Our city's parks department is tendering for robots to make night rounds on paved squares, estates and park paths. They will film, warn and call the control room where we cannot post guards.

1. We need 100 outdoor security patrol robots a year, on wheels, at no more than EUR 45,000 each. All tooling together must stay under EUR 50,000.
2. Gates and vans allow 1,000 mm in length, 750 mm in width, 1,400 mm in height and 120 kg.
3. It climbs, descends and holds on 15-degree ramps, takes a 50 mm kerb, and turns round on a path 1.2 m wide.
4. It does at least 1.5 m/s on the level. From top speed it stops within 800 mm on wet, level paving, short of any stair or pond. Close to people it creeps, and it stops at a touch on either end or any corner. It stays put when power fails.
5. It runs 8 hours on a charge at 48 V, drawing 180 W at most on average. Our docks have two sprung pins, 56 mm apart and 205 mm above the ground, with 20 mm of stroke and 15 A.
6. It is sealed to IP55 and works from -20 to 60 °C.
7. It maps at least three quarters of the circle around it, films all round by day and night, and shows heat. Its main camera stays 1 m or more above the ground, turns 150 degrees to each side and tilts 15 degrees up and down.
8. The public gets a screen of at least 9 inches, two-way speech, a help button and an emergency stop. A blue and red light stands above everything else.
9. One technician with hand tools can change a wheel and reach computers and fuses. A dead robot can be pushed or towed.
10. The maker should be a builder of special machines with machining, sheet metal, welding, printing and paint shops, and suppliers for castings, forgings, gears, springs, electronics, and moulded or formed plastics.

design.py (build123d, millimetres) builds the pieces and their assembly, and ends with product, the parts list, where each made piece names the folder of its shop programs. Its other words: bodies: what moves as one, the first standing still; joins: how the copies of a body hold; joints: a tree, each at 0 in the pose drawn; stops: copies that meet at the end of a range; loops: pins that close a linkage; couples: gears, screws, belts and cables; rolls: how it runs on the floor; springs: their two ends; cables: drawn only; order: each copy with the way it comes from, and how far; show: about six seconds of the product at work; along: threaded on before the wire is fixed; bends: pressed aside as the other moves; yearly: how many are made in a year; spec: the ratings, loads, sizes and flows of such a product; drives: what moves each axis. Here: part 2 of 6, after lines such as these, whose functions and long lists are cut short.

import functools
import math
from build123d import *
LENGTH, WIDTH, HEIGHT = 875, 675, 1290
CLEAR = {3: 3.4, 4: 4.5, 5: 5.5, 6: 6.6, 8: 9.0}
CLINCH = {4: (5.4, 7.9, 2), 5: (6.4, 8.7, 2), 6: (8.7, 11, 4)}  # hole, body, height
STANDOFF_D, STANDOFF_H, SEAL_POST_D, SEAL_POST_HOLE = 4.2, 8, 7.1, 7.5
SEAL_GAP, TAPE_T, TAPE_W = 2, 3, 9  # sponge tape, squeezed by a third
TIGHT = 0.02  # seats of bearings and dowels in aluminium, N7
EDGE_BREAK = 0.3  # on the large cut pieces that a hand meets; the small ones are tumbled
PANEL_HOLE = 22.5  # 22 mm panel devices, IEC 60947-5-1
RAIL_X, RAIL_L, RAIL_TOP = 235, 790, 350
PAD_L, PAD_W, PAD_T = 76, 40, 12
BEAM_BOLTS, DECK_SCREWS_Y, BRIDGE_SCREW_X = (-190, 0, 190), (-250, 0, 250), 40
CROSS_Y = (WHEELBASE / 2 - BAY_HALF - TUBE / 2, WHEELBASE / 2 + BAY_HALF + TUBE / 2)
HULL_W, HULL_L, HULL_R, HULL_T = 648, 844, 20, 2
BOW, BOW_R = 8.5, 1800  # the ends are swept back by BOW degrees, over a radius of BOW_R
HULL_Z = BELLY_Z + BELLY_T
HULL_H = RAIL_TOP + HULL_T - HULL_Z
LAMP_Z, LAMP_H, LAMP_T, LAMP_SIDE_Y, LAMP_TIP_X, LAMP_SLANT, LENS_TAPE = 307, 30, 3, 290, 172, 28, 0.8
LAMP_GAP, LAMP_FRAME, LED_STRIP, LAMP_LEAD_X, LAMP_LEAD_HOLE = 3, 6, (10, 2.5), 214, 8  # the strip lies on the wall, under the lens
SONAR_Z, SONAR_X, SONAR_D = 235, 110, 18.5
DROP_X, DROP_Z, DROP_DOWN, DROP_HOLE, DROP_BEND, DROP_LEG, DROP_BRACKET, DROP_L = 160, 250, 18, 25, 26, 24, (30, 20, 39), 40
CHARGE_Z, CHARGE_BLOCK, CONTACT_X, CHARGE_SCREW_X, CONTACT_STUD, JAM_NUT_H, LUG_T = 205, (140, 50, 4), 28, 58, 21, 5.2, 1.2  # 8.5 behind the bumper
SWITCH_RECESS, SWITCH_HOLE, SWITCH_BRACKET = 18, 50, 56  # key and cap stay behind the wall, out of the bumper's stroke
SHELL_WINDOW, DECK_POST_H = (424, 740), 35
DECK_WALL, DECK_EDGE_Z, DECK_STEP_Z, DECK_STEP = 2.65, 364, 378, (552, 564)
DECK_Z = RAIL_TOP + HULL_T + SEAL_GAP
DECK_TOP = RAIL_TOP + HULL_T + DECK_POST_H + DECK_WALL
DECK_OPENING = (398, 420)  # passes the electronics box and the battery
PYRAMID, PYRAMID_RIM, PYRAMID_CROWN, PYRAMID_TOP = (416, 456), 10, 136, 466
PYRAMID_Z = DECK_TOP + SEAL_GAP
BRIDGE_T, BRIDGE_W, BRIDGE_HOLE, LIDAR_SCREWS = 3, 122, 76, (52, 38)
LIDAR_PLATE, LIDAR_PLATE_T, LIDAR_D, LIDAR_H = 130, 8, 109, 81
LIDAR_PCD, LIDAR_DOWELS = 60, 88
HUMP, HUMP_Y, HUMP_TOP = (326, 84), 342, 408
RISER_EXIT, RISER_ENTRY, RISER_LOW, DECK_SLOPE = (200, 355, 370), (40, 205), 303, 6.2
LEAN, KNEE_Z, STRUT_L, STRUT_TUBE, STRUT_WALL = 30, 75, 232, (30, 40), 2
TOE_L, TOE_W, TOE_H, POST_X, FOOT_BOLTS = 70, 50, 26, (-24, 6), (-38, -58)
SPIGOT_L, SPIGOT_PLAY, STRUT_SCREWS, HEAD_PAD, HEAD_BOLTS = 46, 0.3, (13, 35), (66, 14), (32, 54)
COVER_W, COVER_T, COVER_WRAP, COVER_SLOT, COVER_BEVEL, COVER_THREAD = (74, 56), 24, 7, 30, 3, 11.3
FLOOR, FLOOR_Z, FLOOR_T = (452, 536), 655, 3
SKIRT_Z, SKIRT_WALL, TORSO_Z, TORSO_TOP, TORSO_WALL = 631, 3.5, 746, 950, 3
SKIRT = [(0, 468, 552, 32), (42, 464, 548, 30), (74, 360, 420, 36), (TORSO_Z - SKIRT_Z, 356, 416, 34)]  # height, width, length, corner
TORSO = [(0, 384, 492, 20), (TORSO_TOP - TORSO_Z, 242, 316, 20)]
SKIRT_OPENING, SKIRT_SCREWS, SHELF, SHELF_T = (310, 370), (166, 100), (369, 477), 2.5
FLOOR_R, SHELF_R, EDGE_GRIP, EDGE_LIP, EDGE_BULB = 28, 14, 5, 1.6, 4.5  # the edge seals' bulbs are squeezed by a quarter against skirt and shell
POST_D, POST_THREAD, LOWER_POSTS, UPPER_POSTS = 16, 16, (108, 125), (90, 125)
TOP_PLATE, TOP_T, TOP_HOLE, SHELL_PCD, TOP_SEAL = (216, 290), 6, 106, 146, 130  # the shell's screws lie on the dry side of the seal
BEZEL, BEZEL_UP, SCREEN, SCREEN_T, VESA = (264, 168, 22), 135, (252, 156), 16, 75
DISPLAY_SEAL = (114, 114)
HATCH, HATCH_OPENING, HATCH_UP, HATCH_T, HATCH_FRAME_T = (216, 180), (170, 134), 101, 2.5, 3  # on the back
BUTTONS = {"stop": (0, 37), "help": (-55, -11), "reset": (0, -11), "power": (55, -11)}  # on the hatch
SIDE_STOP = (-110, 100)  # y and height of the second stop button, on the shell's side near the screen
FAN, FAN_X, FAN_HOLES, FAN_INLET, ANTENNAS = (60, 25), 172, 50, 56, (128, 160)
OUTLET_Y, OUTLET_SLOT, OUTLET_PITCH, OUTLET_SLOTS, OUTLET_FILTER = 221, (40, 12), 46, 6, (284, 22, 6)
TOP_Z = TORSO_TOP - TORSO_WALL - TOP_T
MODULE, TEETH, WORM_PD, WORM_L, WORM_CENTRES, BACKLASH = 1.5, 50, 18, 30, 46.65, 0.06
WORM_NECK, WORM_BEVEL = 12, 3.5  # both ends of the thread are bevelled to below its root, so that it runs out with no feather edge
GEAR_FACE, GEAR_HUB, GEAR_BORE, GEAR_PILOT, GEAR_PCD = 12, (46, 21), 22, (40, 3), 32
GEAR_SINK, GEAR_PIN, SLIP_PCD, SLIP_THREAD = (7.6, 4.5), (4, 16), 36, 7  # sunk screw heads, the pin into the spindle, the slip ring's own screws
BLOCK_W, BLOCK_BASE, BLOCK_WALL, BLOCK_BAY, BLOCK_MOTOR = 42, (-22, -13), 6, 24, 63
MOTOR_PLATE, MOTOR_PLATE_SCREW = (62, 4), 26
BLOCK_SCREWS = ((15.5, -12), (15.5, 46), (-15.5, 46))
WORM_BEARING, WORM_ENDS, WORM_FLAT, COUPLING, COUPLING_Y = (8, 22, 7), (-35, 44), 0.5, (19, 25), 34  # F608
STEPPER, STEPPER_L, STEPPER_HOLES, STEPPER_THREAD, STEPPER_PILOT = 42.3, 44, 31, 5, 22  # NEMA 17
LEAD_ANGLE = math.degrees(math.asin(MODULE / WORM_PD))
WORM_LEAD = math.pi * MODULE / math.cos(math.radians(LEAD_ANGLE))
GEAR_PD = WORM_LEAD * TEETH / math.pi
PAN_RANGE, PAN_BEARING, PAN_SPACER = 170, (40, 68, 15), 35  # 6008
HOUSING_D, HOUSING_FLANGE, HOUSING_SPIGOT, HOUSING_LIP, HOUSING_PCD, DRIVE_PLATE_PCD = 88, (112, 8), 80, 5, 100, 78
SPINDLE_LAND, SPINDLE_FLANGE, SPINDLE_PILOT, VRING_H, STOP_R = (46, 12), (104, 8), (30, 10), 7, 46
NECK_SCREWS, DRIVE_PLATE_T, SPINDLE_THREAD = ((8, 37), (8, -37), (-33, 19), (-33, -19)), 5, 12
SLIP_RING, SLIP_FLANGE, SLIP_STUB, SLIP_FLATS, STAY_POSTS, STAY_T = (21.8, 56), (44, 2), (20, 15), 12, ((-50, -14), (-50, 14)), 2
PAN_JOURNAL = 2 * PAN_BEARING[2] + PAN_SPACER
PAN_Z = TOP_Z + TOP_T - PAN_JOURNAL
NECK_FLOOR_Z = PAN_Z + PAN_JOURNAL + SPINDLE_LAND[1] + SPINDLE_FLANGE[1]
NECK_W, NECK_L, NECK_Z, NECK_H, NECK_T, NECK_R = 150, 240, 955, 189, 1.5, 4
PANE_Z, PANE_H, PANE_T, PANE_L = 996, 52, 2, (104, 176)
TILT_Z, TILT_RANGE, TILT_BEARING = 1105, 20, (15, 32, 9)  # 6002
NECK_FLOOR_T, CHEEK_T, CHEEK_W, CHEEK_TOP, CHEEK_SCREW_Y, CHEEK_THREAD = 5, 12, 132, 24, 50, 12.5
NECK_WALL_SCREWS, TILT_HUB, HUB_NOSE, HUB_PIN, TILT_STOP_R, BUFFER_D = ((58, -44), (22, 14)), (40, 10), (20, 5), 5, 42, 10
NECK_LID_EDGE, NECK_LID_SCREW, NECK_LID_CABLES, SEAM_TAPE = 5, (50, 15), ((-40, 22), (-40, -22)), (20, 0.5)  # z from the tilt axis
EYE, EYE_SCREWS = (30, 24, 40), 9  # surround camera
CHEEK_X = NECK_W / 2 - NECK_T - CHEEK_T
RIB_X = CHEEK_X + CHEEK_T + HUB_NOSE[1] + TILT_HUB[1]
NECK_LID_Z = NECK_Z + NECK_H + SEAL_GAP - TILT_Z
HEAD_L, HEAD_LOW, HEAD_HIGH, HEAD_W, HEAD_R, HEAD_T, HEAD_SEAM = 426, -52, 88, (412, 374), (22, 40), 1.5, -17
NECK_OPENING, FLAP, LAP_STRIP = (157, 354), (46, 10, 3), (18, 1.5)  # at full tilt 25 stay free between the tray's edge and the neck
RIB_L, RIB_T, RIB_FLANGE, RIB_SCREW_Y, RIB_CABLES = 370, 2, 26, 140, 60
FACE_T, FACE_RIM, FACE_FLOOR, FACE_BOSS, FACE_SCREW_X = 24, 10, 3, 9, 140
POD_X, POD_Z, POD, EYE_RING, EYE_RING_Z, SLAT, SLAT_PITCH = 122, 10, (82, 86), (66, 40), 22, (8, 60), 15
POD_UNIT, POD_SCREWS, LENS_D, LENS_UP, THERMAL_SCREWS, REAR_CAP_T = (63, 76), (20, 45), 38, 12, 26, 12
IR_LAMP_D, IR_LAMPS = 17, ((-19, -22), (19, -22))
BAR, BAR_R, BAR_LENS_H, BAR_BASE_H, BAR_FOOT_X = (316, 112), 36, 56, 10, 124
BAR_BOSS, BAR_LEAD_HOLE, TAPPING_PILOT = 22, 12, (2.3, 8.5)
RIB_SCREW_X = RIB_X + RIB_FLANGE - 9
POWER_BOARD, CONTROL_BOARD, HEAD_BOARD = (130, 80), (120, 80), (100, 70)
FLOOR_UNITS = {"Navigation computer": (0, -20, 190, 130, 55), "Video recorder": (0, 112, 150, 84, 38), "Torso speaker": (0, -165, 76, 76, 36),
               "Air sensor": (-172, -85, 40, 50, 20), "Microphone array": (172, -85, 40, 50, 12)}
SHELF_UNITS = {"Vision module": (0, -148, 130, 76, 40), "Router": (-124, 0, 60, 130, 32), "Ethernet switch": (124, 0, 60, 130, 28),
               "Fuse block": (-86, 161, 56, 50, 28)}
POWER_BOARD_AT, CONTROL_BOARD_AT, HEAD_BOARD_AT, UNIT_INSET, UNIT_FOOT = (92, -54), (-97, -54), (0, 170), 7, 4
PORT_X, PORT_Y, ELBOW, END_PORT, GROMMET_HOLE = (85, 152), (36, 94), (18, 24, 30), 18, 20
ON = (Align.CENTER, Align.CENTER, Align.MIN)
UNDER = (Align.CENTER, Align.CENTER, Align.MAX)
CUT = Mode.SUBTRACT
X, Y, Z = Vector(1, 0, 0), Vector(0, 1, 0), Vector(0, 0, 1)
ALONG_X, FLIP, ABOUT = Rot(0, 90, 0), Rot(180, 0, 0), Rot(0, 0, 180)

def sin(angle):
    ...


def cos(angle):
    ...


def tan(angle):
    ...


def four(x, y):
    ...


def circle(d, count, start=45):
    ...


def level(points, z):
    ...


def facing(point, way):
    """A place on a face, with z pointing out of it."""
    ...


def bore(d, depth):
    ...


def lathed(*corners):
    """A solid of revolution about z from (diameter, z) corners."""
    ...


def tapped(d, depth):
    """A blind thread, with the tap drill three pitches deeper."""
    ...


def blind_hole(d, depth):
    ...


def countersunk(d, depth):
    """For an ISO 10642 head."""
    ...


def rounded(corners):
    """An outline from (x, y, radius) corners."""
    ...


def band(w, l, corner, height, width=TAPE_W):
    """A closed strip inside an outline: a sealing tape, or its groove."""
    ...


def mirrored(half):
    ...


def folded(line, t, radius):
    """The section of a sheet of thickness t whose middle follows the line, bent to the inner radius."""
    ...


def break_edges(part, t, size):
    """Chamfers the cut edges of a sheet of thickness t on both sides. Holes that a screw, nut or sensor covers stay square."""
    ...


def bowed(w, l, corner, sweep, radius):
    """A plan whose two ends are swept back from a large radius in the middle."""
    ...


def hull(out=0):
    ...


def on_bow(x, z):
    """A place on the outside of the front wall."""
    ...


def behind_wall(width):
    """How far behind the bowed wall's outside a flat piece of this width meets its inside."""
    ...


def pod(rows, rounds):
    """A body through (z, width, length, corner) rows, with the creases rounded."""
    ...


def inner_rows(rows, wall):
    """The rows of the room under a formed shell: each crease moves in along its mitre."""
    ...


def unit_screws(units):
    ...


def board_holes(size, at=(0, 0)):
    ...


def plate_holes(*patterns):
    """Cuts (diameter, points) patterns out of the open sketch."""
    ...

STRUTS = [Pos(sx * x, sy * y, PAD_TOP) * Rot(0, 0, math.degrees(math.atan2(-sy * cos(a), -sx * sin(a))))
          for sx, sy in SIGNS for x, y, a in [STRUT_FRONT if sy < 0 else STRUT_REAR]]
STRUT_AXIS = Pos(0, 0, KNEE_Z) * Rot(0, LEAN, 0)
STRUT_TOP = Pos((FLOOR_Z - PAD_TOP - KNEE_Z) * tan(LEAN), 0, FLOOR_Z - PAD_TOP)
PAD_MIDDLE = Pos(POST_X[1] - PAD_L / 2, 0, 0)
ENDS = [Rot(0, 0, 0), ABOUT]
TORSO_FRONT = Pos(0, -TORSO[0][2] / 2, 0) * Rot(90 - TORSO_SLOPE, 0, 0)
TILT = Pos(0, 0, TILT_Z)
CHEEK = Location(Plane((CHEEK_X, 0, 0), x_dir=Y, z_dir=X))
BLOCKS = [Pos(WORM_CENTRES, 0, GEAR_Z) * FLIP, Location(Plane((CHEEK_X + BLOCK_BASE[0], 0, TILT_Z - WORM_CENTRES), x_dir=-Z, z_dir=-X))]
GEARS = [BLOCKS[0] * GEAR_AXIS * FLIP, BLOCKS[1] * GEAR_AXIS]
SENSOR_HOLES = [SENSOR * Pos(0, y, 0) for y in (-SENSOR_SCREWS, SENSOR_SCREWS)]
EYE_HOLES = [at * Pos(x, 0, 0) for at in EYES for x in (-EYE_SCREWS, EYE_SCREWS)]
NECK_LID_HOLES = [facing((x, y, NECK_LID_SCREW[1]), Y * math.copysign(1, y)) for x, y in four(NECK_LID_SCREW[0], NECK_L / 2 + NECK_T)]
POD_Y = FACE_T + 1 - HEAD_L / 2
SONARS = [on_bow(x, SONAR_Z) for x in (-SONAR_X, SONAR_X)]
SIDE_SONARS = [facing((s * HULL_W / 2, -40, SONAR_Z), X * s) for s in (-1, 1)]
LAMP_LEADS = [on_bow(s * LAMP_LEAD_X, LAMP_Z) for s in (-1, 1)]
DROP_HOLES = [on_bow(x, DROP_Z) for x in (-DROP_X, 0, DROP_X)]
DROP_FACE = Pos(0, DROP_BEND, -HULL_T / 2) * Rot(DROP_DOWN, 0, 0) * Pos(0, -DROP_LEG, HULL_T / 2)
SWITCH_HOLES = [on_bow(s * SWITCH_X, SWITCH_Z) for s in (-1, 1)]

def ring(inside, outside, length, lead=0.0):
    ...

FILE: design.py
def make_drop_bracket():
    """Welded inside a wall, which lies on z = 0; the origin is in the middle of the wall's hole."""
    (w, foot, leg), t = DROP_BRACKET, HULL_T
    with BuildPart() as part:
        line = [(DROP_BEND + foot, -t / 2), (DROP_BEND, -t / 2), (DROP_BEND - leg * cos(DROP_DOWN), -t / 2 - leg * sin(DROP_DOWN))]
        extrude(Plane.YZ * folded(line, t, t), w / 2, both=True)
        with Locations(DROP_FACE):
            bore(16.3, t)
    return part.part


def make_switch_bracket():
    """A channel, welded inside the rear wall by the edges of its legs; the switch stands on z = 0."""
    half, leg, t = (SWITCH_BRACKET + HULL_T) / 2, SWITCH_RECESS - behind_wall(SWITCH_BRACKET), HULL_T
    with BuildPart() as part:
        extrude(Plane.YZ * folded([(-half, leg), (-half, -t / 2), (half, -t / 2), (half, leg)], t, t), SWITCH_BRACKET / 2, both=True)
        bore(PANEL_HOLE, t)
    return part.part


def wall_half(holes, edge_break):
    """The front half of the shell's wall, from the seam in the middle of each side."""
    down = Pos(0, 0, -HULL_Z)
    with BuildPart() as part:
        with BuildSketch():
            add(hull())
            add(hull(-HULL_T), mode=CUT)
            Rectangle(WIDTH, LENGTH, align=(Align.CENTER, Align.MIN), mode=CUT)
        extrude(amount=HULL_H)
        for d, places in [(LAMP_LEAD_HOLE, LAMP_LEADS), (DROP_HOLE, DROP_HOLES), *holes]:
            with Locations(*[down * at for at in places]):
                Cylinder(d / 2, 8, mode=CUT)
        break_edges(part, HULL_T, edge_break)
    return part.part


def make_front_wall(edge_break=EDGE_BREAK):
    return wall_half([(SONAR_D, SONARS + SIDE_SONARS)], edge_break)


def make_rear_wall(edge_break=EDGE_BREAK):
    return wall_half([(SONAR_D, SONARS), (SWITCH_HOLE, SWITCH_HOLES), (20, [on_bow(s * CONTACT_X, CHARGE_Z) for s in (-1, 1)]),
                      (CLEAR[4], [on_bow(s * CHARGE_SCREW_X, CHARGE_Z) for s in (-1, 1)])], edge_break)


DECK_SCREWS = [(s * RAIL_X, y) for s in (-1, 1) for y in DECK_SCREWS_Y]


def in_plan(place):
    return Pos(0, 0, -place.position.Z) * place


def make_shell_top():
    with BuildPart() as part:
        with BuildSketch():
            add(hull(-HULL_T))
            RectangleRounded(*SHELL_WINDOW, 20, mode=CUT)
            with Locations(*[in_plan(at * PAD_MIDDLE) for at in STRUTS]):
                RectangleRounded(PAD_L + 10, PAD_W + 14, 8, mode=CUT)
            plate_holes((CLEAR[6], DECK_SCREWS))
        extrude(amount=HULL_T)
    return part.part


def corner_band(inside, outside, height, side_y, tip_x):
    """A band on the front right corner of the shell, about z = 0."""
    with BuildPart() as part:
        with BuildSketch():
            add(hull(outside))
            add(hull(inside), mode=CUT)
            with Locations((tip_x, -side_y)):
                Rectangle(WIDTH, LENGTH, align=(Align.MIN, Align.MAX), mode=Mode.INTERSECT)
        extrude(amount=height / 2, both=True)
    return part.part


def make_right_lamp_lens():
    with BuildPart() as part:
        add(corner_band(LAMP_GAP, LAMP_GAP + LAMP_T, LAMP_H, LAMP_SIDE_Y, LAMP_TIP_X - 10))
        tip = on_bow(LAMP_TIP_X + LAMP_SLANT / 2, 0) * Rot(0, 0, -math.degrees(math.atan2(LAMP_SLANT, LAMP_H)))
        with Locations(tip):
            Box(80, 120, 40, align=(Align.MAX, Align.CENTER, Align.CENTER), mode=CUT)
    return part.part


def make_left_lamp_lens():
    with BuildPart() as part:
        add(mirror(make_right_lamp_lens(), Plane.YZ, mode=Mode.PRIVATE))
    return part.part


def make_charging_block():
    """z = 0 on the wall, whose bow its back follows; it is bedded there in sealant."""
    w, h, t = CHARGE_BLOCK
    with BuildPart() as part:
        with Locations((0, 0, t)):
            Box(w, h, t + 5, align=UNDER)
        with Locations((0, 0, -BOW_R)):
            Cylinder(BOW_R, h, rotation=(90, 0, 0), mode=CUT)
        for s in (-1, 1):
            with Locations((s * CONTACT_X, 0, t)):
                bore(6.2, t + 5)
            with Locations((s * CHARGE_SCREW_X, 0, t)):
                countersunk(4, t + 5)
    return part.part


def make_charging_contact():
    with BuildPart() as part:
        add(lathed((0, 3), (30, 3), (32, 2), (32, 0), (6, 0), (6, 0.6 - CONTACT_STUD), (4.8, -CONTACT_STUD), (0, -CONTACT_STUD)))
    return part.part


def deck_body(inset, below=0):
    edge, step = (z - DECK_Z - inset * tan(41) for z in (DECK_EDGE_Z, DECK_STEP_Z))
    w, l = DECK_STEP[0] - 2 * inset, DECK_STEP[1] - 2 * inset
    with BuildPart() as part:
        loft([Pos(0, 0, -below) * hull(-inset + below * 0.06), Pos(0, 0, edge) * hull(-inset - 0.6),
              Pos(0, 0, step) * bowed(w, l, 18 - inset, 1, 12000), Pos(0, 0, DECK_TOP - DECK_Z - inset) * bowed(w - 4, l - 4, 16 - inset, 1, 12000)], ruled=True)
        fillet([e for e in part.edges() if min(abs(e.center().Z - z) for z in (edge, DECK_TOP - DECK_Z - inset)) < 1e-3], 6 - inset)
        (w, l), top = (size - 2 * inset for size in HUMP), HUMP_TOP - DECK_Z - inset
        add(Pos(0, HUMP_Y, 0) * pod([(2, w + 12, l + 12, 18 - inset), (top, w - 6, l - 6, 14 - inset)], (0, 7 - inset)))
    return part.part


def deck_cuts():
    with BuildSketch() as sketch:
        RectangleRounded(*DECK_OPENING, 20)
        with Locations(*[in_plan(at * PAD_MIDDLE) for at in STRUTS]):
            RectangleRounded(PAD_L + 5, TOE_W + 5, 5)
    return sketch.sketch


def make_deck():
    with BuildPart() as part:
        add(deck_body(0))
        add(deck_body(DECK_WALL, 1), mode=CUT)
        extrude(deck_cuts(), DECK_TOP - DECK_Z, Z, mode=CUT)
        with Locations(*level(DECK_SCREWS, DECK_TOP - DECK_Z)):
            bore(CLEAR[6], DECK_WALL + 1)
        with Locations(*[(s * RISER_EXIT[0], RISER_EXIT[1], DECK_TOP - DECK_Z) for s in (-1, 1)]):
            bore(GROMMET_HOLE, DECK_TOP - DECK_Z)
    return part.part


PYRAMID_ROWS = [(0, *PYRAMID, 16), (PYRAMID_RIM, PYRAMID[0] - 2, PYRAMID[1] - 2, 15), (PYRAMID_TOP - PYRAMID_Z, PYRAMID_CROWN, PYRAMID_CROWN, 15)]


def pyramid_room(below=0):
    return pod(lowered(inner_rows(PYRAMID_ROWS, DECK_WALL), below), (0, 2, 0))


def lowered(rows, by):
    """The rows with the first carried on downward."""
    first, second = rows[:2]
    return [tuple(a + (a - b) * by / (second[0] - first[0]) for a, b in zip(first, second)), *rows[1:]]


def make_lidar_pyramid():
    with BuildPart() as part:
        add(pod(PYRAMID_ROWS, (0, 2 + DECK_WALL, 0)))
        add(pyramid_room(1), mode=CUT)
        with BuildSketch():
            Circle(BRIDGE_HOLE / 2)
            with Locations(*four(*LIDAR_SCREWS)):
                Circle(CLEAR[6] / 2)
        extrude(amount=PYRAMID_TOP - PYRAMID_Z, mode=CUT)
    return part.part


BRIDGE_H = PYRAMID_TOP - DECK_WALL - RAIL_TOP


def make_lidar_bridge():
    t, foot, top = BRIDGE_T, CROSS_Y[0], BRIDGE_H - BRIDGE_T / 2
    with BuildPart() as part:
        line = [(-foot - 13, t / 2), (-foot + 20, t / 2), (-58, top), (58, top), (foot - 20, t / 2), (foot + 13, t / 2)]
        extrude(Plane.YZ * folded(line, t, 4), BRIDGE_W / 2, both=True)
        with Locations(*level(four(BRIDGE_SCREW_X, foot), t)):
            bore(CLEAR[6], t)
        with Locations(*level(four(*LIDAR_SCREWS), BRIDGE_H)):
            bore(CLINCH[5][0], t)
        with Locations((0, 0, BRIDGE_H)):
            bore(BRIDGE_HOLE, t)
    return part.part


def make_lidar_plate():
    with BuildPart() as part:
        with BuildSketch():
            RectangleRounded(LIDAR_PLATE, LIDAR_PLATE, 14)
            plate_holes((CLEAR[5], four(*LIDAR_SCREWS)), (CLEAR[4], circle(LIDAR_PCD, 3, 90)), (4 - TIGHT, circle(LIDAR_DOWELS, 2, 0)), (24, [(0, 0)]))
        extrude(amount=LIDAR_PLATE_T)
    return part.part


# ---------------------------------------------------------------- struts
SPIGOT = (STRUT_TUBE[0] - 2 * STRUT_WALL - SPIGOT_PLAY, STRUT_TUBE[1] - 2 * STRUT_WALL - SPIGOT_PLAY)
STRUT_HOLES = [(STRUT_SCREWS[0], True), (STRUT_SCREWS[1], False), (STRUT_L - STRUT_SCREWS[1], False), (STRUT_L - STRUT_SCREWS[0], True)]  # place, and whether it reaches the cover


def on_strut(across, along, radius=0, origin=Pos()):
    """A corner in the strut's side view."""
    at = (origin.inverse() * STRUT_AXIS * Pos(across, 0, along)).position
    return at.X, at.Z, radius


def spigot_holes(holes, origin=Pos()):
    for along, through in holes:
        with Locations(origin.inverse() * STRUT_AXIS * facing((SPIGOT[0] / 2, 0, along), X)):
            bore(CLEAR[5] if through else 5, SPIGOT[0])


def make_strut_foot():
    half, (outer, inner) = SPIGOT[0] / 2, POST_X
    knees = [(x, KNEE_Z + (x - s * half / cos(LEAN)) / tan(LEAN), 12) for x, s in ((inner, 1), (outer, -1))]
    side = Plane.XZ * rounded([(-TOE_L, 0, 0), (inner, 0, 0), knees[0], on_strut(half, SPIGOT_L, 3), on_strut(-half, SPIGOT_L, 3), knees[1], (outer, TOE_H, 6.5), (-TOE_L, TOE_H, 4)])
    with BuildPart() as part:
        extrude(side, TOE_W / 2, both=True)
        for s, align in ((1, Align.MIN), (-1, Align.MAX)):
            with Locations((0, s * STRUT_TUBE[1] / 2, TOE_H + 8)):
                Box(100, 10, 120, align=(Align.CENTER, align, Align.MIN), mode=CUT)
            with Locations(STRUT_AXIS * Pos(0, s * SPIGOT[1] / 2, 0)):
                Box(60, 10, 60, align=(Align.CENTER, align, Align.MIN), mode=CUT)
        with Locations(*[(x, 0, TOE_H) for x in FOOT_BOLTS]):
            bore(CLEAR[8], TOE_H)
        spigot_holes(STRUT_HOLES[:2])
    return part.part


def make_strut_head():
    """z = 0 under the torso's floor, on the strut's axis."""
    half, (length, t) = SPIGOT[0] / 2, HEAD_PAD
    side = Plane.XZ * rounded([(-half / cos(LEAN), 0, 0), on_strut(-half, STRUT_L - SPIGOT_L, 3, STRUT_TOP), on_strut(half, STRUT_L - SPIGOT_L, 3, STRUT_TOP),
                               (half / cos(LEAN) - t * tan(LEAN), -t, 6.5), (length, -t, 4), (length, 0, 0)])
    with BuildPart() as part:
        extrude(side, STRUT_TUBE[1] / 2, both=True)
        for s, align in ((1, Align.MIN), (-1, Align.MAX)):
            with Locations(STRUT_TOP.inverse() * STRUT_AXIS * Pos(0, s * SPIGOT[1] / 2, STRUT_L)):
                Box(30, 10, 60, align=(Align.CENTER, align, Align.MAX), mode=CUT)
        with Locations(*[(x, 0, 0) for x in HEAD_BOLTS]):
            bore(8, t)
        spigot_holes(STRUT_HOLES[2:], STRUT_TOP)
    return part.part


def make_strut_tube():
    with BuildPart() as part:
        with BuildSketch():
            Rectangle(*STRUT_TUBE)
            Rectangle(STRUT_TUBE[0] - 2 * STRUT_WALL, STRUT_TUBE[1] - 2 * STRUT_WALL, mode=CUT)
        extrude(amount=STRUT_L)
        for along, through in STRUT_HOLES:
            with Locations(facing((STRUT_TUBE[0] / 2, 0, along), X)):
                bore(CLEAR[5], STRUT_TUBE[0] if through else STRUT_WALL)
    return part.part


def make_strut_cover():
    """y runs up the strut; z = 0 lies on the tube's outer face."""
    with BuildPart() as part:
        extrude(Pos(0, 0, -COVER_WRAP) * rounded(mirrored([(COVER_W[0] / 2, 0, 28), (COVER_W[1] / 2, STRUT_L - 1, 4)])), COVER_T, Z)
        with BuildSketch():
            with Locations((0, STRUT_L / 2)):
                SlotOverall(STRUT_L - 4 * STRUT_SCREWS[0], COVER_SLOT, rotation=90)
        extrude(amount=COVER_T, both=True, mode=CUT)
        chamfer(part.faces().sort_by(Axis.Z)[-1].edges(), COVER_BEVEL)
        Box(STRUT_TUBE[1] + 0.6, 3 * STRUT_L, COVER_WRAP, align=UNDER, mode=CUT)
        with Locations(*[facing((0, along, 0), -Z) for along, through in STRUT_HOLES if through]):
            tapped(5, COVER_THREAD)
    return part.part


# ---------------------------------------------------------------- torso
FLOOR_BOLTS = [tuple((at * STRUT_TOP * Pos(x, 0, 0)).position)[:2] for at in STRUTS for x in HEAD_BOLTS]
FAN_SCREWS = [(s * FAN_X + x, y) for s in (-1, 1) for x, y in four(FAN_HOLES / 2, FAN_HOLES / 2)]


def make_torso_floor():
    with BuildPart() as part:
        with BuildSketch():
            RectangleRounded(*FLOOR, FLOOR_R)
            plate_holes((CLEAR[8] + 1, FLOOR_BOLTS), (CLEAR[6], four(*LOWER_POSTS)), (CLEAR[4], unit_screws(FLOOR_UNITS) + FAN_SCREWS),
                        (GROMMET_HOLE, [(s * RISER_ENTRY[0], RISER_ENTRY[1]) for s in (-1, 1)]),
                        (12, [FLOOR_UNITS[name][:2] for name in ("Air sensor", "Microphone array")]), (FAN_INLET, [(-FAN_X, 0), (FAN_X, 0)]))
            with Locations(FLOOR_UNITS["Torso speaker"][:2]):  # grille
                with GridLocations(0, 9, 1, 5):
                    SlotOverall(38, 5, mode=CUT)
        extrude(amount=FLOOR_T)
    return part.part


def post(length):
    with BuildPart() as part:
        Cylinder(POST_D / 2, length, align=ON)
        chamfer(part.edges().filter_by(GeomType.CIRCLE), 0.5)
        with Locations(Pos(0, 0, length), FLIP):
            tapped(6, POST_THREAD)
    return part.part


LOWER_POST_L, UPPER_POST_L = TORSO_Z - FLOOR_Z - FLOOR_T, TOP_Z - TORSO_Z - SHELF_T


def make_lower_post():
    return post(LOWER_POST_L)


def make_upper_post():
    return post(UPPER_POST_L)


def skirt_room(below=0):
    return pod(lowered(inner_rows(SKIRT, SKIRT_WALL), below), (0, 8 - SKIRT_WALL, 4 + SKIRT_WALL, 7 - SKIRT_WALL))


def make_skirt():
    """The flared skirt and the recessed waist above it."""
    with BuildPart() as part:
        add(pod(SKIRT, (0, 8, 4, 7)))
        add(skirt_room(1), mode=CUT)
        with BuildSketch(Plane.XY.offset(SKIRT[-1][0])):
            RectangleRounded(*SKIRT_OPENING, 25)
            with Locations(*four(*SKIRT_SCREWS)):
                Circle(CLEAR[5] / 2)
        extrude(amount=-SKIRT_WALL - 1, mode=CUT)
    return part.part


def outlet_slots():
    with GridLocations(OUTLET_PITCH, 0, OUTLET_SLOTS, 1):
        SlotOverall(*OUTLET_SLOT, mode=CUT)


def make_torso_shelf():
    """Its ends overhang the waist, and there the cooling air leaves."""
    with BuildPart() as part:
        with BuildSketch():
            RectangleRounded(*SHELF, SHELF_R)
            RectangleRounded(150, 210, 20, mode=CUT)
            plate_holes((CLEAR[6], four(*LOWER_POSTS) + four(*UPPER_POSTS) + four(*ANTENNAS)), (CLINCH[4][0], four(*SKIRT_SCREWS) + unit_screws(SHELF_UNITS)),
                        (STANDOFF_D, board_holes(HEAD_BOARD, HEAD_BOARD_AT)))
            with Locations((0, -OUTLET_Y), (0, OUTLET_Y)):
                outlet_slots()
        extrude(amount=SHELF_T)
    return part.part


SHELL_SCREWS = circle(SHELL_PCD, 6, 0)


def make_top_plate():
    with BuildPart() as part:
        with BuildSketch():
            RectangleRounded(*TOP_PLATE, 14)
            plate_holes((HOUSING_SPIGOT + 0.4, [(0, 0)]), (5, circle(HOUSING_PCD, 4)), (4, SHELL_SCREWS), (6 - TIGHT, [(0, STOP_R)]))
            with Locations((0, -110), (0, 110)):
                RectangleRounded(130, 42, 16, mode=CUT)
        extrude(amount=TOP_T)
        with Locations((0, 0, TOP_T - SEAL_GAP)):
            add(ring(TOP_SEAL - 2 * TAPE_W - 1, TOP_SEAL + 1, SEAL_GAP), mode=CUT)
        with Locations(*level(four(*UPPER_POSTS), TOP_T)):
            countersunk(6, TOP_T)
    return part.part


def torso_room(below=0):
    (z0, w0, l0, corner), (z1, w1, l1, _) = TORSO
    rows = []
    for z in (z0 - below, z1 - TORSO_WALL):
        w, l = (a + (b - a) * z / z1 - 2 * TORSO_WALL * math.hypot(1, (a - b) / 2 / z1) for a, b in ((w0, w1), (l0, l1)))
        rows.append((z, w, l, corner - TORSO_WALL))
    return pod(rows, (0, 8 - TORSO_WALL))


DISPLAY = TORSO_FRONT * Pos(0, BEZEL_UP, 0)
HATCH_PLACE = ABOUT * TORSO_FRONT * Pos(0, HATCH_UP, 0)
TORSO_LEAN = math.degrees(math.atan2((TORSO[0][1] - TORSO[1][1]) / 2, TORSO[1][0]))
SIDE_STOP_PLACE = facing((TORSO[0][1] / 2 - SIDE_STOP[1] * tan(TORSO_LEAN), *SIDE_STOP), Vector(cos(TORSO_LEAN), 0, sin(TORSO_LEAN)))
HATCH_SCREWS = [(x * (HATCH[0] / 2 - 8), y * (HATCH[1] / 2 - 8)) for x in (-1, 0, 1) for y in (-1, 0, 1) if x or y]


def make_torso_shell():
    with BuildPart() as part:
        add(pod(TORSO, (0, 8)))
        add(torso_room(1), mode=CUT)
        with Locations((0, 0, TORSO[1][0])):
            bore(TOP_HOLE, TORSO_WALL + 1)
        with Locations(*level(SHELL_SCREWS, TORSO[1][0]), *[DISPLAY * at for at in level(four(VESA / 2, VESA / 2), 0)]):
            Cylinder(CLEAR[5] / 2, 3 * TORSO_WALL, mode=CUT)
        with Locations(DISPLAY, SIDE_STOP_PLACE):
            Cylinder(PANEL_HOLE / 2, 3 * TORSO_WALL, mode=CUT)
        with Locations(*[HATCH_PLACE * at for at in level(HATCH_SCREWS, 0)]):
            Cylinder(SEAL_POST_HOLE / 2, 3 * TORSO_WALL, mode=CUT)
        with BuildSketch(Plane(HATCH_PLACE)):
            RectangleRounded(*HATCH_OPENING, 10)
        extrude(amount=1.5 * TORSO_WALL, both=True, mode=CUT)
    return part.part


def make_hatch_frame():
    """Bonded inside the shell with an elastic adhesive; its standoffs reach through and set the gap for the hatch's seal."""
    with BuildPart() as part:
        with BuildSketch():
            RectangleRounded(*HATCH, 8)
            RectangleRounded(*HATCH_OPENING, 10, mode=CUT)
            plate_holes((SEAL_POST_D, HATCH_SCREWS))
        extrude(amount=HATCH_FRAME_T)
    return part.part


def make_hatch():
    """The way to the computers, the fuses, the head board and the pan drive."""
    with BuildPart() as part:
        with BuildSketch():
            RectangleRounded(*HATCH, 8)
            plate_holes((CLEAR[4], HATCH_SCREWS), (PANEL_HOLE, BUTTONS.values()))
        extrude(amount=HATCH_T)
    return part.part


def make_display_bezel():
    with BuildPart() as part:
        with BuildSketch():
            RectangleRounded(*BEZEL[:2], 7)
            plate_holes((CLEAR[5], four(VESA / 2, VESA / 2)), (PANEL_HOLE, [(0, 0)]))  # VESA 75
        extrude(amount=BEZEL[2])
        chamfer(part.faces().sort_by(Axis.Z)[-1].outer_wire().edges(), 1.5)
        with BuildSketch(Plane.XY.offset(BEZEL[2])):
            RectangleRounded(SCREEN[0] + 1.2, SCREEN[1] + 1.2, 4.6)
        extrude(amount=-SCREEN_T - 1, mode=CUT)
        with Locations((0, 0, BEZEL[2] - SCREEN_T - 1 - SEAL_GAP)):
            add(band(DISPLAY_SEAL[0] + 1, DISPLAY_SEAL[1] + 1, 14.5, SEAL_GAP, TAPE_W + 1), mode=CUT)
    return part.part


# ---------------------------------------------------------------- worm drives
WORM_TIP, WORM_ROOT = WORM_PD + 2 * MODULE, WORM_PD - 2.5 * MODULE
WORM_HALF = [(WORM_TIP, WORM_L / 2 - WORM_BEVEL), (WORM_TIP - 2 * WORM_BEVEL, WORM_L / 2), (WORM_NECK, WORM_L / 2), (WORM_NECK, BLOCK_BAY + 0.5), (WORM_BEARING[0], BLOCK_BAY + 0.5)]
WORM_PROFILE = [(d, s * z) for s, end in zip((-1, 1), WORM_ENDS)
                for d, z in [*WORM_HALF, (WORM_BEARING[0], abs(end) - 0.5), (WORM_BEARING[0] - 1, abs(end)), (0, abs(end))][::s]]


def make_worm():
    """Single start, right hand; it runs in a tacky EP grease for bronze; z = 0 in the middle of the thread."""
    journal, seat = WORM_BEARING[0], BLOCK_BAY + 0.5
    with BuildPart() as part:
        add(lathed(*WORM_PROFILE))
        for s in (-1, 1):  # for the E-clips, DIN 6799
            z = s * (seat + WORM_BEARING[2])
            add(lathed((6, z), (9, z), (9, z + s * 0.8), (6, z + s * 0.8)), mode=CUT)
        flank = [(d / 2, WORM_LEAD / 4 + (d - WORM_PD) / 2 * tan(20)) for d in (WORM_ROOT, WORM_TIP + 0.6)]
        gap = Plane.XZ * rounded([(r, w, 0) for r, w in flank] + [(r, -w, 0) for r, w in flank[::-1]])
        turn = sweep(gap, Helix(WORM_LEAD, WORM_LEAD, WORM_PD / 2, mode=Mode.PRIVATE), is_frenet=True, mode=Mode.PRIVATE)
        for k in range(-4, 4):
            add(Pos(0, 0, k * WORM_LEAD) * turn, mode=CUT)
        with Locations((0, journal / 2 - WORM_FLAT, COUPLING_Y + 1)):  # for the coupling's set screw
            Box(journal, journal, 12, align=(Align.CENTER, Align.MIN, Align.MIN), mode=CUT)
    return part.part


def gear_outline():
    """Involute teeth, the first on +x."""
    pressure = math.atan(tan(20) / cos(LEAD_ANGLE))
    base, involute = GEAR_PD / 2 * math.cos(pressure), lambda a: math.tan(a) - a
    radii = [GEAR_PD / 2 + MODULE * k for k in (-1.25, -0.1, 1)]
    halves = [math.degrees((WORM_LEAD / 2 - BACKLASH) / GEAR_PD + involute(pressure) - involute(math.acos(base / r))) for r in radii]
    with BuildSketch() as sketch:
        with BuildLine():
            for k in range(TEETH):
                rise, fall, following = ([(r * cos(a), r * sin(a)) for r, half in zip(radii, halves) for a in [360 * n / TEETH + s * half]] for n, s in ((k, -1), (k, 1), (k + 1, -1)))
                ThreePointArc(*rise)
                Line(rise[-1], fall[-1])
                ThreePointArc(*fall)
                Line(fall[0], following[0])
        make_face()
    return sketch.sketch


GEAR_TOP, SLIP_SCREWS = GEAR_FACE / 2 + GEAR_HUB[1], circle(SLIP_PCD, 2, 0)
GEAR_PROFILE = [(GEAR_HUB[0], GEAR_FACE / 2), (GEAR_HUB[0], GEAR_TOP), (GEAR_PILOT[0] + 0.84, GEAR_TOP), (GEAR_PILOT[0] + 0.04, GEAR_TOP - 0.4),
                (GEAR_PILOT[0] + 0.04, GEAR_TOP - GEAR_PILOT[1]), (GEAR_BORE, GEAR_TOP - GEAR_PILOT[1])]


def make_worm_wheel():
    """z = 0 in the middle of the teeth. Its screws' heads bear on the bronze, sunk below the face that takes the slip ring."""
    twist, seat = math.degrees(GEAR_FACE * tan(LEAD_ANGLE) / (GEAR_PD / 2)), GEAR_TOP - GEAR_PILOT[1]
    teeth = gear_outline()
    with BuildPart() as part:
        loft([Pos(0, 0, s * GEAR_FACE / 2) * Rot(0, 0, s * twist / 2) * teeth for s in (-1, 1)], ruled=True)
        Cylinder(GEAR_BORE / 2, GEAR_FACE, mode=CUT)
        add(lathed((GEAR_BORE, GEAR_FACE / 2), *GEAR_PROFILE))
        with Locations(*level(circle(GEAR_PCD, 4), seat)):
            bore(CLEAR[4], GEAR_TOP + GEAR_FACE)
        with Locations((0, GEAR_PCD / 2, seat)):
            bore(GEAR_PIN[0], GEAR_TOP + GEAR_FACE)
        with Locations(*[at * FLIP for at in level(circle(GEAR_PCD, 4), -GEAR_FACE / 2)]):
            bore(*GEAR_SINK)
        with Locations(*[at * FLIP for at in level(SLIP_SCREWS, -GEAR_FACE / 2)]):
            tapped(3, SLIP_THREAD)
    return part.part


STEPPER_SCREWS = four(STEPPER_HOLES / 2, STEPPER_HOLES / 2)
MOTOR_PLATE_HOLES = [facing((s * MOTOR_PLATE_SCREW, BLOCK_MOTOR, 0), Y) for s in (-1, 1)]


def make_worm_block():
    (base, deck), half, wall, wide = BLOCK_BASE, BLOCK_W / 2, BLOCK_BAY + BLOCK_WALL, MOTOR_PLATE[0]
    plan = rounded(mirrored([(half, -wall, 0), (half, wall + 6, 20), (wide / 2, BLOCK_MOTOR - BLOCK_WALL, 0), (wide / 2, BLOCK_MOTOR, 0)]))
    with BuildPart() as part:
        extrude(Pos(0, 0, base) * plan, deck - base, Z)
        with Locations(*[(0, s * (wall - BLOCK_WALL / 2), deck) for s in (-1, 1)]):
            Box(30, BLOCK_WALL, 15 - deck, align=ON)
        with Locations((0, BLOCK_MOTOR - BLOCK_WALL / 2, deck)):
            Box(wide, BLOCK_WALL, half - deck, align=ON)
        with Locations(facing((0, BLOCK_MOTOR, 0), Y)):
            bore(WORM_BEARING[1] - TIGHT / 2, BLOCK_MOTOR + wall)
        with Locations(*MOTOR_PLATE_HOLES):
            bore(4, BLOCK_WALL)
        with Locations(*level(BLOCK_SCREWS, deck)):
            bore(CLEAR[4], deck - base)
    return part.part


def make_motor_plate():
    """NEMA 17 face on z = 0; it comes off the block with its motor."""
    w, t = MOTOR_PLATE
    with BuildPart() as part:
        with BuildSketch():
            RectangleRounded(w, BLOCK_W, 3)
            plate_holes((STEPPER_PILOT + 0.3, [(0, 0)]), (CLEAR[4], [(-MOTOR_PLATE_SCREW, 0), (MOTOR_PLATE_SCREW, 0)]))
        extrude(amount=t)
        with Locations(*level(STEPPER_SCREWS, t)):
            countersunk(3, t)
    return part.part

# ---------------------------------------------------------------- pan
def make_pan_housing():
    """z = 0 under the lower bearing. The flange is bedded on the top plate in sealant."""
    seat, flange, top, spigot = PAN_BEARING[1] - TIGHT, TOP_Z - PAN_Z, PAN_JOURNAL + HOUSING_LIP, HOUSING_SPIGOT
    with BuildPart() as part:
        add(lathed((seat + 1.6, 0), (HOUSING_D - 1, 0), (HOUSING_D, 0.5), (HOUSING_D, flange - HOUSING_FLANGE[1]), (HOUSING_FLANGE[0], flange - HOUSING_FLANGE[1]), (HOUSING_FLANGE[0], flange),
                   (spigot, flange), (spigot, top - 1), (spigot - 2, top), (50, top), (50, PAN_JOURNAL + 1.5), (60, PAN_JOURNAL + 1.5), (60, PAN_JOURNAL + 0.2), (seat, PAN_JOURNAL + 0.2), (seat, 0.8)))
        with Locations(*level(circle(HOUSING_PCD, 4), flange)):
            bore(CLEAR[5], HOUSING_FLANGE[1])
        with Locations(*[at * FLIP for at in level(circle(DRIVE_PLATE_PCD, 4), 0)]):
            tapped(4, 11)
    return part.part


def make_pan_spindle():
    """z = 0 under the lower bearing; the flange overhangs the V-ring, and the pilot stands above the neck's floor to keep water out of the bore."""
    journal, land, end = PAN_BEARING[0], PAN_JOURNAL + SPINDLE_LAND[1], 0.2 - GEAR_PILOT[1]
    top, pilot = land + SPINDLE_FLANGE[1], SPINDLE_PILOT
    with BuildPart() as part:
        add(lathed((GEAR_BORE, end), (journal - 1.6, end), (journal, end + 0.8), (journal, PAN_JOURNAL), (SPINDLE_LAND[0], PAN_JOURNAL), (SPINDLE_LAND[0], land), (SPINDLE_FLANGE[0], land),
                   (SPINDLE_FLANGE[0], top), (pilot[0], top), (pilot[0], top + pilot[1] - 0.8), (pilot[0] - 1.6, top + pilot[1]), (GEAR_BORE, top + pilot[1])))
        with Locations(*[at * FLIP for at in level(circle(GEAR_PCD, 4), end)]):
            tapped(4, SPINDLE_THREAD)
        with Locations(facing((0, GEAR_PCD / 2, end), -Z)):
            blind_hole(GEAR_PIN[0], GEAR_PIN[1] / 2 + 1)
        with Locations(*level(NECK_SCREWS, top)):
            bore(5, SPINDLE_FLANGE[1])
        with Locations((0, -STOP_R, top)):
            bore(6 - TIGHT, SPINDLE_FLANGE[1])
    return part.part


def make_pan_spacer():
    return ring(PAN_BEARING[0] + 0.2, SPINDLE_LAND[0], PAN_SPACER, 0.3)


def seen_from(origin, places):
    return [tuple((origin.inverse() * at).position)[:2] for at in places]


def worm_drive_holes(k, origin):
    """The threads that hold a worm block and its home sensor, in the plate that stands at origin."""
    return [(d, seen_from(origin, [BLOCKS[k] * at for at in places])) for d, places in ((4, level(BLOCK_SCREWS, 0)), (3, SENSOR_HOLES))]


def make_pan_drive_plate():
    """Closes the housing and carries the worm block and the slip ring's stay."""
    with BuildPart() as part:
        with BuildSketch():
            add(rounded([(-60, -48, 30), (10, -68, 20), (72, -68, 8), (72, 30, 8), (30, 48, 20), (-60, 48, 30)]))
            plate_holes((50, [(0, 0)]), (5, STAY_POSTS), *worm_drive_holes(0, Pos()))
        extrude(amount=DRIVE_PLATE_T)
        with Locations(*[at * FLIP for at in level(circle(DRIVE_PLATE_PCD, 4), 0)]):
            countersunk(4, DRIVE_PLATE_T)
    return part.part


def make_slip_ring_stay():
    """A fork round the flats of the slip ring's stub: it stops the stub from turning and puts no side load on it."""
    (back, half), slot = (STAY_POSTS[1][0] - 8, STAY_POSTS[1][1] + 8), SLIP_FLATS / 2 + 0.1
    with BuildPart() as part:
        with BuildSketch():
            add(rounded([(back, -half, 6), (10, -slot - 6, 3), (10, -slot, 1), (-12, -slot, 3), (-12, slot, 3), (10, slot, 1), (10, slot + 6, 3), (back, half, 6)]))
            plate_holes((CLEAR[5], STAY_POSTS))
        extrude(amount=STAY_T)
    return part.part


# ---------------------------------------------------------------- neck and tilt
CHEEK_SCREWS = four(CHEEK_X + CHEEK_T / 2, CHEEK_SCREW_Y)
CHEEK_FOOT = NECK_FLOOR_Z + NECK_FLOOR_T - TILT_Z
WALL_SCREWS = [(s * x, y) for x, y in NECK_WALL_SCREWS for s in (-1, 1)]
CHEEK_THREADS = [(4, WALL_SCREWS + [(-TILT_STOP_R, 0)]), *worm_drive_holes(1, TILT * CHEEK)]
NECK_FLOOR = (NECK_W - 2 * NECK_T - 1, NECK_L - 2 * NECK_T - 1, NECK_R - NECK_T - 0.5)
NECK_FLOOR_HOLES = [(CLEAR[5], NECK_SCREWS), (CLEAR[4], CHEEK_SCREWS), (CLEAR[3], seen_from(Pos(), EYE_HOLES))]


def make_neck_floor():
    with BuildPart() as part:
        with BuildSketch():
            RectangleRounded(*NECK_FLOOR)
            plate_holes((SPINDLE_PILOT[0] + 0.3, [(0, 0)]), *NECK_FLOOR_HOLES)
        extrude(amount=NECK_FLOOR_T)
    return part.part


def make_tilt_cheek():
    """Origin on the tilt axis, z outward from its inner face; the arch takes a side camera."""
    half, arch, seat = CHEEK_W / 2, EYE[0] / 2 + 2, TILT_BEARING[1] - TIGHT
    with BuildPart() as part:
        with BuildSketch():
            add(rounded(mirrored([(arch, CHEEK_FOOT + EYE[2] + 3, 7), (arch, CHEEK_FOOT, 0), (half, CHEEK_FOOT, 0), (half, -20, 30), (42, CHEEK_TOP, 16)])))
            plate_holes(*CHEEK_THREADS)
        extrude(amount=CHEEK_T)
        add(lathed((0, 0), (seat - 5, 0), (seat - 5, CHEEK_T - TILT_BEARING[2]), (seat, CHEEK_T - TILT_BEARING[2]), (seat, CHEEK_T - 0.5), (seat + 1, CHEEK_T), (0, CHEEK_T)), mode=CUT)
        with Locations(*[facing((s * CHEEK_SCREW_Y, CHEEK_FOOT, CHEEK_T / 2), -Y) for s in (-1, 1)]):
            tapped(4, CHEEK_THREAD)
    return part.part


TILT_HUBS = [TILT * end * Pos(RIB_X, 0, 0) * Rot(0, -90, 0) for end in ENDS] + [GEARS[1] * Pos(0, 0, GEAR_TOP - GEAR_PILOT[1])]
TILT_SHAFT_L = 2 * (RIB_X + RIB_T + 1)
SHAFT_PINS = [(at * Pos(0, 0, TILT_HUB[1] / 2)).position.X for at in TILT_HUBS]


def make_tilt_shaft():
    with BuildPart() as part:
        Cylinder(TILT_BEARING[0] / 2, TILT_SHAFT_L)
        chamfer(part.edges().filter_by(GeomType.CIRCLE), 0.8)
        with Locations(*[(0, 0, z) for z in SHAFT_PINS]):
            Cylinder(HUB_PIN / 2, 2 * TILT_BEARING[0], rotation=(0, 90, 0), mode=CUT)
    return part.part


def make_tilt_hub():
    """Pinned to the shaft: one carries the worm wheel, two the head's ribs."""
    (d, t), hole, top = TILT_HUB, TILT_BEARING[0], TILT_HUB[1] + HUB_NOSE[1]
    with BuildPart() as part:
        add(lathed((hole + 0.8, 0), (d - 1, 0), (d, 0.5), (d, t), (HUB_NOSE[0], t), (HUB_NOSE[0], top), (hole + 0.8, top), (hole + 0.03, top - 0.4), (hole + 0.03, 0.4)))
        with Locations(*level(circle(GEAR_PCD, 4), t)):
            bore(4, t)
        with Locations((0, 0, t / 2)):
            Cylinder((HUB_PIN - TIGHT) / 2, 2 * d, rotation=(0, 90, 0), mode=CUT)
    return part.part


def make_neck_half():
    side, end = (NECK_W - NECK_T) / 2, (NECK_L - NECK_T) / 2
    outside = Pos(0, 0, TILT_Z - NECK_Z) * CHEEK * Pos(0, 0, CHEEK_T + NECK_T)
    with BuildPart() as part:
        extrude(folded([(0.2, -end), (side, -end), (side, end), (0.2, end)], NECK_T, NECK_R - NECK_T), NECK_H, Z)
        for d, points in ((HUB_NOSE[0] + 14, [(0, 0)]), (CLEAR[4], WALL_SCREWS), (BUFFER_D + 1, [(-TILT_STOP_R, 0)]), (22, [(0, PANE_Z - TILT_Z)])):
            with Locations(*[outside * at for at in level(points, 0)]):
                bore(d, NECK_T)
        for d, x, z in ((22, 0, PANE_Z), (CLINCH[4][0], NECK_LID_SCREW[0], TILT_Z + NECK_LID_SCREW[1])):
            with Locations((x, 0, z - NECK_Z)):
                Cylinder(d / 2, NECK_L + 2, rotation=(90, 0, 0), mode=CUT)
    return part.part


def make_neck_lid():
    """Ties the neck's halves together and shuts it on a sponge tape; z from the tilt axis."""
    end, top = (NECK_L + NECK_T) / 2, NECK_LID_Z + NECK_T / 2
    with BuildPart() as part:
        extrude(Plane.YZ * folded([(-end, NECK_LID_EDGE), (-end, top), (end, top), (end, NECK_LID_EDGE)], NECK_T, NECK_T), NECK_W / 2, both=True)
        with Locations(*NECK_LID_HOLES):
            bore(CLEAR[4] + 0.5, NECK_T)
        with Locations(*level(NECK_LID_CABLES, NECK_LID_Z + NECK_T)):
            bore(GROMMET_HOLE, NECK_T)
    return part.part


def pane(w, h, t, corner=5):
    with BuildPart() as part:
        with BuildSketch():
            RectangleRounded(w, h, corner)
        extrude(amount=t)
    return part.part


def make_end_window():
    return pane(PANE_L[0], PANE_H, PANE_T)


def make_side_window():
    return pane(PANE_L[1], PANE_H, PANE_T)


# ---------------------------------------------------------------- head
HEAD_LEAN = math.degrees(math.atan2((HEAD_W[0] - HEAD_W[1]) / 2, HEAD_HIGH - HEAD_LOW))


def head_outline(inset=0):
    low, high = (w / 2 - inset / cos(HEAD_LEAN) + s * inset * tan(HEAD_LEAN) for w, s in zip(HEAD_W, (-1, 1)))
    return rounded(mirrored([(low, HEAD_LOW + inset, HEAD_R[0] - inset), (high, HEAD_HIGH - inset, HEAD_R[1] - inset)]))


def head_skin(lower, edge_break):
    """The tray, below the seam, or the hood above it."""
    side, t = (lambda z: HEAD_W[0] / 2 - (z - HEAD_LOW) * tan(HEAD_LEAN) - HEAD_T / 2 / cos(HEAD_LEAN)), HEAD_T
    flat, seam = (HEAD_LOW + t / 2, HEAD_SEAM - 0.25) if lower else (HEAD_HIGH - t / 2, HEAD_SEAM + 0.25)
    section = folded([(-side(seam), seam), (-side(flat), flat), (side(flat), flat), (side(seam), seam)], t, HEAD_R[not lower] - t)
    with BuildPart() as part:
        extrude(Plane.XZ * section, HEAD_L / 2, both=True)
        with BuildSketch(Plane.XY.offset(flat)):
            with Locations(*four(RIB_SCREW_X, RIB_SCREW_Y)):
                Circle(CLEAR[4] / 2)
            with Locations(*CAP_SCREWS):
                Circle(CLEAR[3] / 2)
            if lower:
                RectangleRounded(*NECK_OPENING, 6)
            else:
                Circle(BAR_LEAD_HOLE / 2)
                with Locations((-BAR_FOOT_X, 0), (BAR_FOOT_X, 0)):
                    Circle(CLEAR[6] / 2)
        extrude(amount=t, both=True, mode=CUT)
        break_edges(part, t, edge_break)
    return part.part


CAP_SCREWS = [(s * FACE_SCREW_X, y) for y in (FACE_T / 2 - HEAD_L / 2, HEAD_L / 2 - REAR_CAP_T / 2) for s in (-1, 1)]


def make_head_tray(edge_break=EDGE_BREAK):
    return head_skin(True, edge_break)


def make_head_hood(edge_break=EDGE_BREAK):
    return head_skin(False, edge_break)


POD_HOLES = [POD_Y + y for y in POD_SCREWS]


def make_head_rib():
    """A channel on the tilt axis; x = 0 on the hub's face."""
    t, low, high = RIB_T, HEAD_LOW + HEAD_T, HEAD_HIGH - HEAD_T
    with BuildPart() as part:
        extrude(Plane.XZ * folded([(RIB_FLANGE, low + t / 2), (t / 2, low + t / 2), (t / 2, high - t / 2), (RIB_FLANGE, high - t / 2)], t, t), RIB_L / 2, both=True)
        with BuildSketch(Plane.YZ):
            Circle(TILT_BEARING[0] / 2 + 0.15)
            with Locations(*circle(GEAR_PCD, 4), *[(s * y, POD_Z) for y in POD_HOLES for s in (-1, 1)]):
                Circle(CLEAR[4] / 2)
            SlotArc(Edge.make_circle(TILT_STOP_R, start_angle=180 - TILT_RANGE, end_angle=180 + TILT_RANGE), BUFFER_D + 0.5)  # its ends meet the buffer at 20.3 degrees
            with Locations((0, RIB_CABLES)):
                SlotOverall(64, 20)
            with Locations((-92, 22), (92, 22)):
                RectangleRounded(60, 80, 16)
        extrude(amount=t, mode=CUT)
        for z in (low + t, high):
            with Locations(*[(RIB_SCREW_X - RIB_X, s * RIB_SCREW_Y, z) for s in (-1, 1)]):
                bore(CLINCH[4][0], t)
    return part.part


def cap_screw_places(z, inset):
    return [facing((s * FACE_SCREW_X, y, z), way) for s in (-1, 1) for y, way in ((HEAD_LOW + inset, -Y), (HEAD_HIGH - inset, Y))]


FACE_FIT = HEAD_T + 0.2  # room for the paint on face and cap and the powder on hood and tray


def pilot_hole(depth):
    """For a 2.9 tapping screw."""
    blind_hole(TAPPING_PILOT[0], depth)


def make_camera_face():
    """A recessed face with raised frames for the camera, the thermal camera and the speaker; z points forward."""
    top = FACE_FLOOR + FACE_BOSS
    with BuildPart() as part:
        extrude(head_outline(FACE_FIT), FACE_T, Z)
        extrude(Pos(0, 0, FACE_FLOOR) * head_outline(FACE_FIT + FACE_RIM), FACE_T, Z, mode=CUT)
        with BuildSketch(Plane.XY.offset(FACE_FLOOR)):
            with Locations((-POD_X, POD_Z), (POD_X, POD_Z)):
                RectangleRounded(*POD, 8)
            with Locations((0, EYE_RING_Z)):
                Circle(EYE_RING[0] / 2)
        extrude(amount=FACE_BOSS)
        with BuildSketch(Plane.XY.offset(top)):
            with Locations((-POD_X, POD_Z), (POD_X, POD_Z)):
                RectangleRounded(POD[0] - 8, POD[1] - 8, 5)
        extrude(amount=-FACE_BOSS + 2, mode=CUT)
        with BuildSketch():
            with Locations((-POD_X, POD_Z)):
                RectangleRounded(POD[0] - 20, POD[1] - 18, 6)
            with Locations((POD_X, POD_Z)):
                with GridLocations(SLAT_PITCH, 0, 4, 1):
                    SlotOverall(SLAT[1], SLAT[0], rotation=90)
            with Locations((0, EYE_RING_Z)):
                Circle(EYE_RING[1] / 2)
        extrude(amount=top, mode=CUT)
        with Locations(*[facing((s * THERMAL_SCREWS, EYE_RING_Z, 0), -Z) for s in (-1, 1)], *cap_screw_places(FACE_T / 2, FACE_FIT)):
            pilot_hole(TAPPING_PILOT[1])
    return part.part


def make_camera_window():
    """Black acrylic, with holes for the lens and the two infrared lamps."""
    with BuildPart() as part:
        add(pane(POD[0] - 9, POD[1] - 9, PANE_T))
        with Locations((0, LENS_UP, PANE_T)):
            bore(LENS_D + 1, PANE_T)
        with Locations(*level(IR_LAMPS, PANE_T)):
            bore(IR_LAMP_D - 3, PANE_T)
    return part.part


def make_rear_cap():
    with BuildPart() as part:
        extrude(head_outline(FACE_FIT), REAR_CAP_T + 3, Z)
        chamfer(part.faces().sort_by(Axis.Z)[-1].edges(), 2.5)
        extrude(head_outline(FACE_FIT + 14), REAR_CAP_T - 3, Z, mode=CUT)
        with Locations(*cap_screw_places(REAR_CAP_T / 2, FACE_FIT)):
            pilot_hole(10)
    return part.part


# ---------------------------------------------------------------- standard parts
HEADS = {"ISO4762": {3: (5.5, 3), 4: (7, 4), 5: (8.5, 5), 6: (10, 6), 8: (13, 8)}, "ISO7380": {3: (5.7, 1.65), 4: (7.6, 2.2), 5: (9.5, 2.75), 6: (10.5, 3.3)}}
NUTS = {4: (7, 5), 6: (10, 7), 8: (13, 9.2), 10: (16, 11.4)}


def hexagon(across, height, mode=Mode.ADD, z=0):
    with BuildSketch(Plane.XY.offset(z)) as sketch:
        RegularPolygon(across / 2, 6, major_radius=False)
    extrude(sketch.sketch, height, Z, mode=mode)


def screw_size(size):
    return [float(v) if "." in v else int(v) for v in size.split()[1].lstrip("M").split("x")]
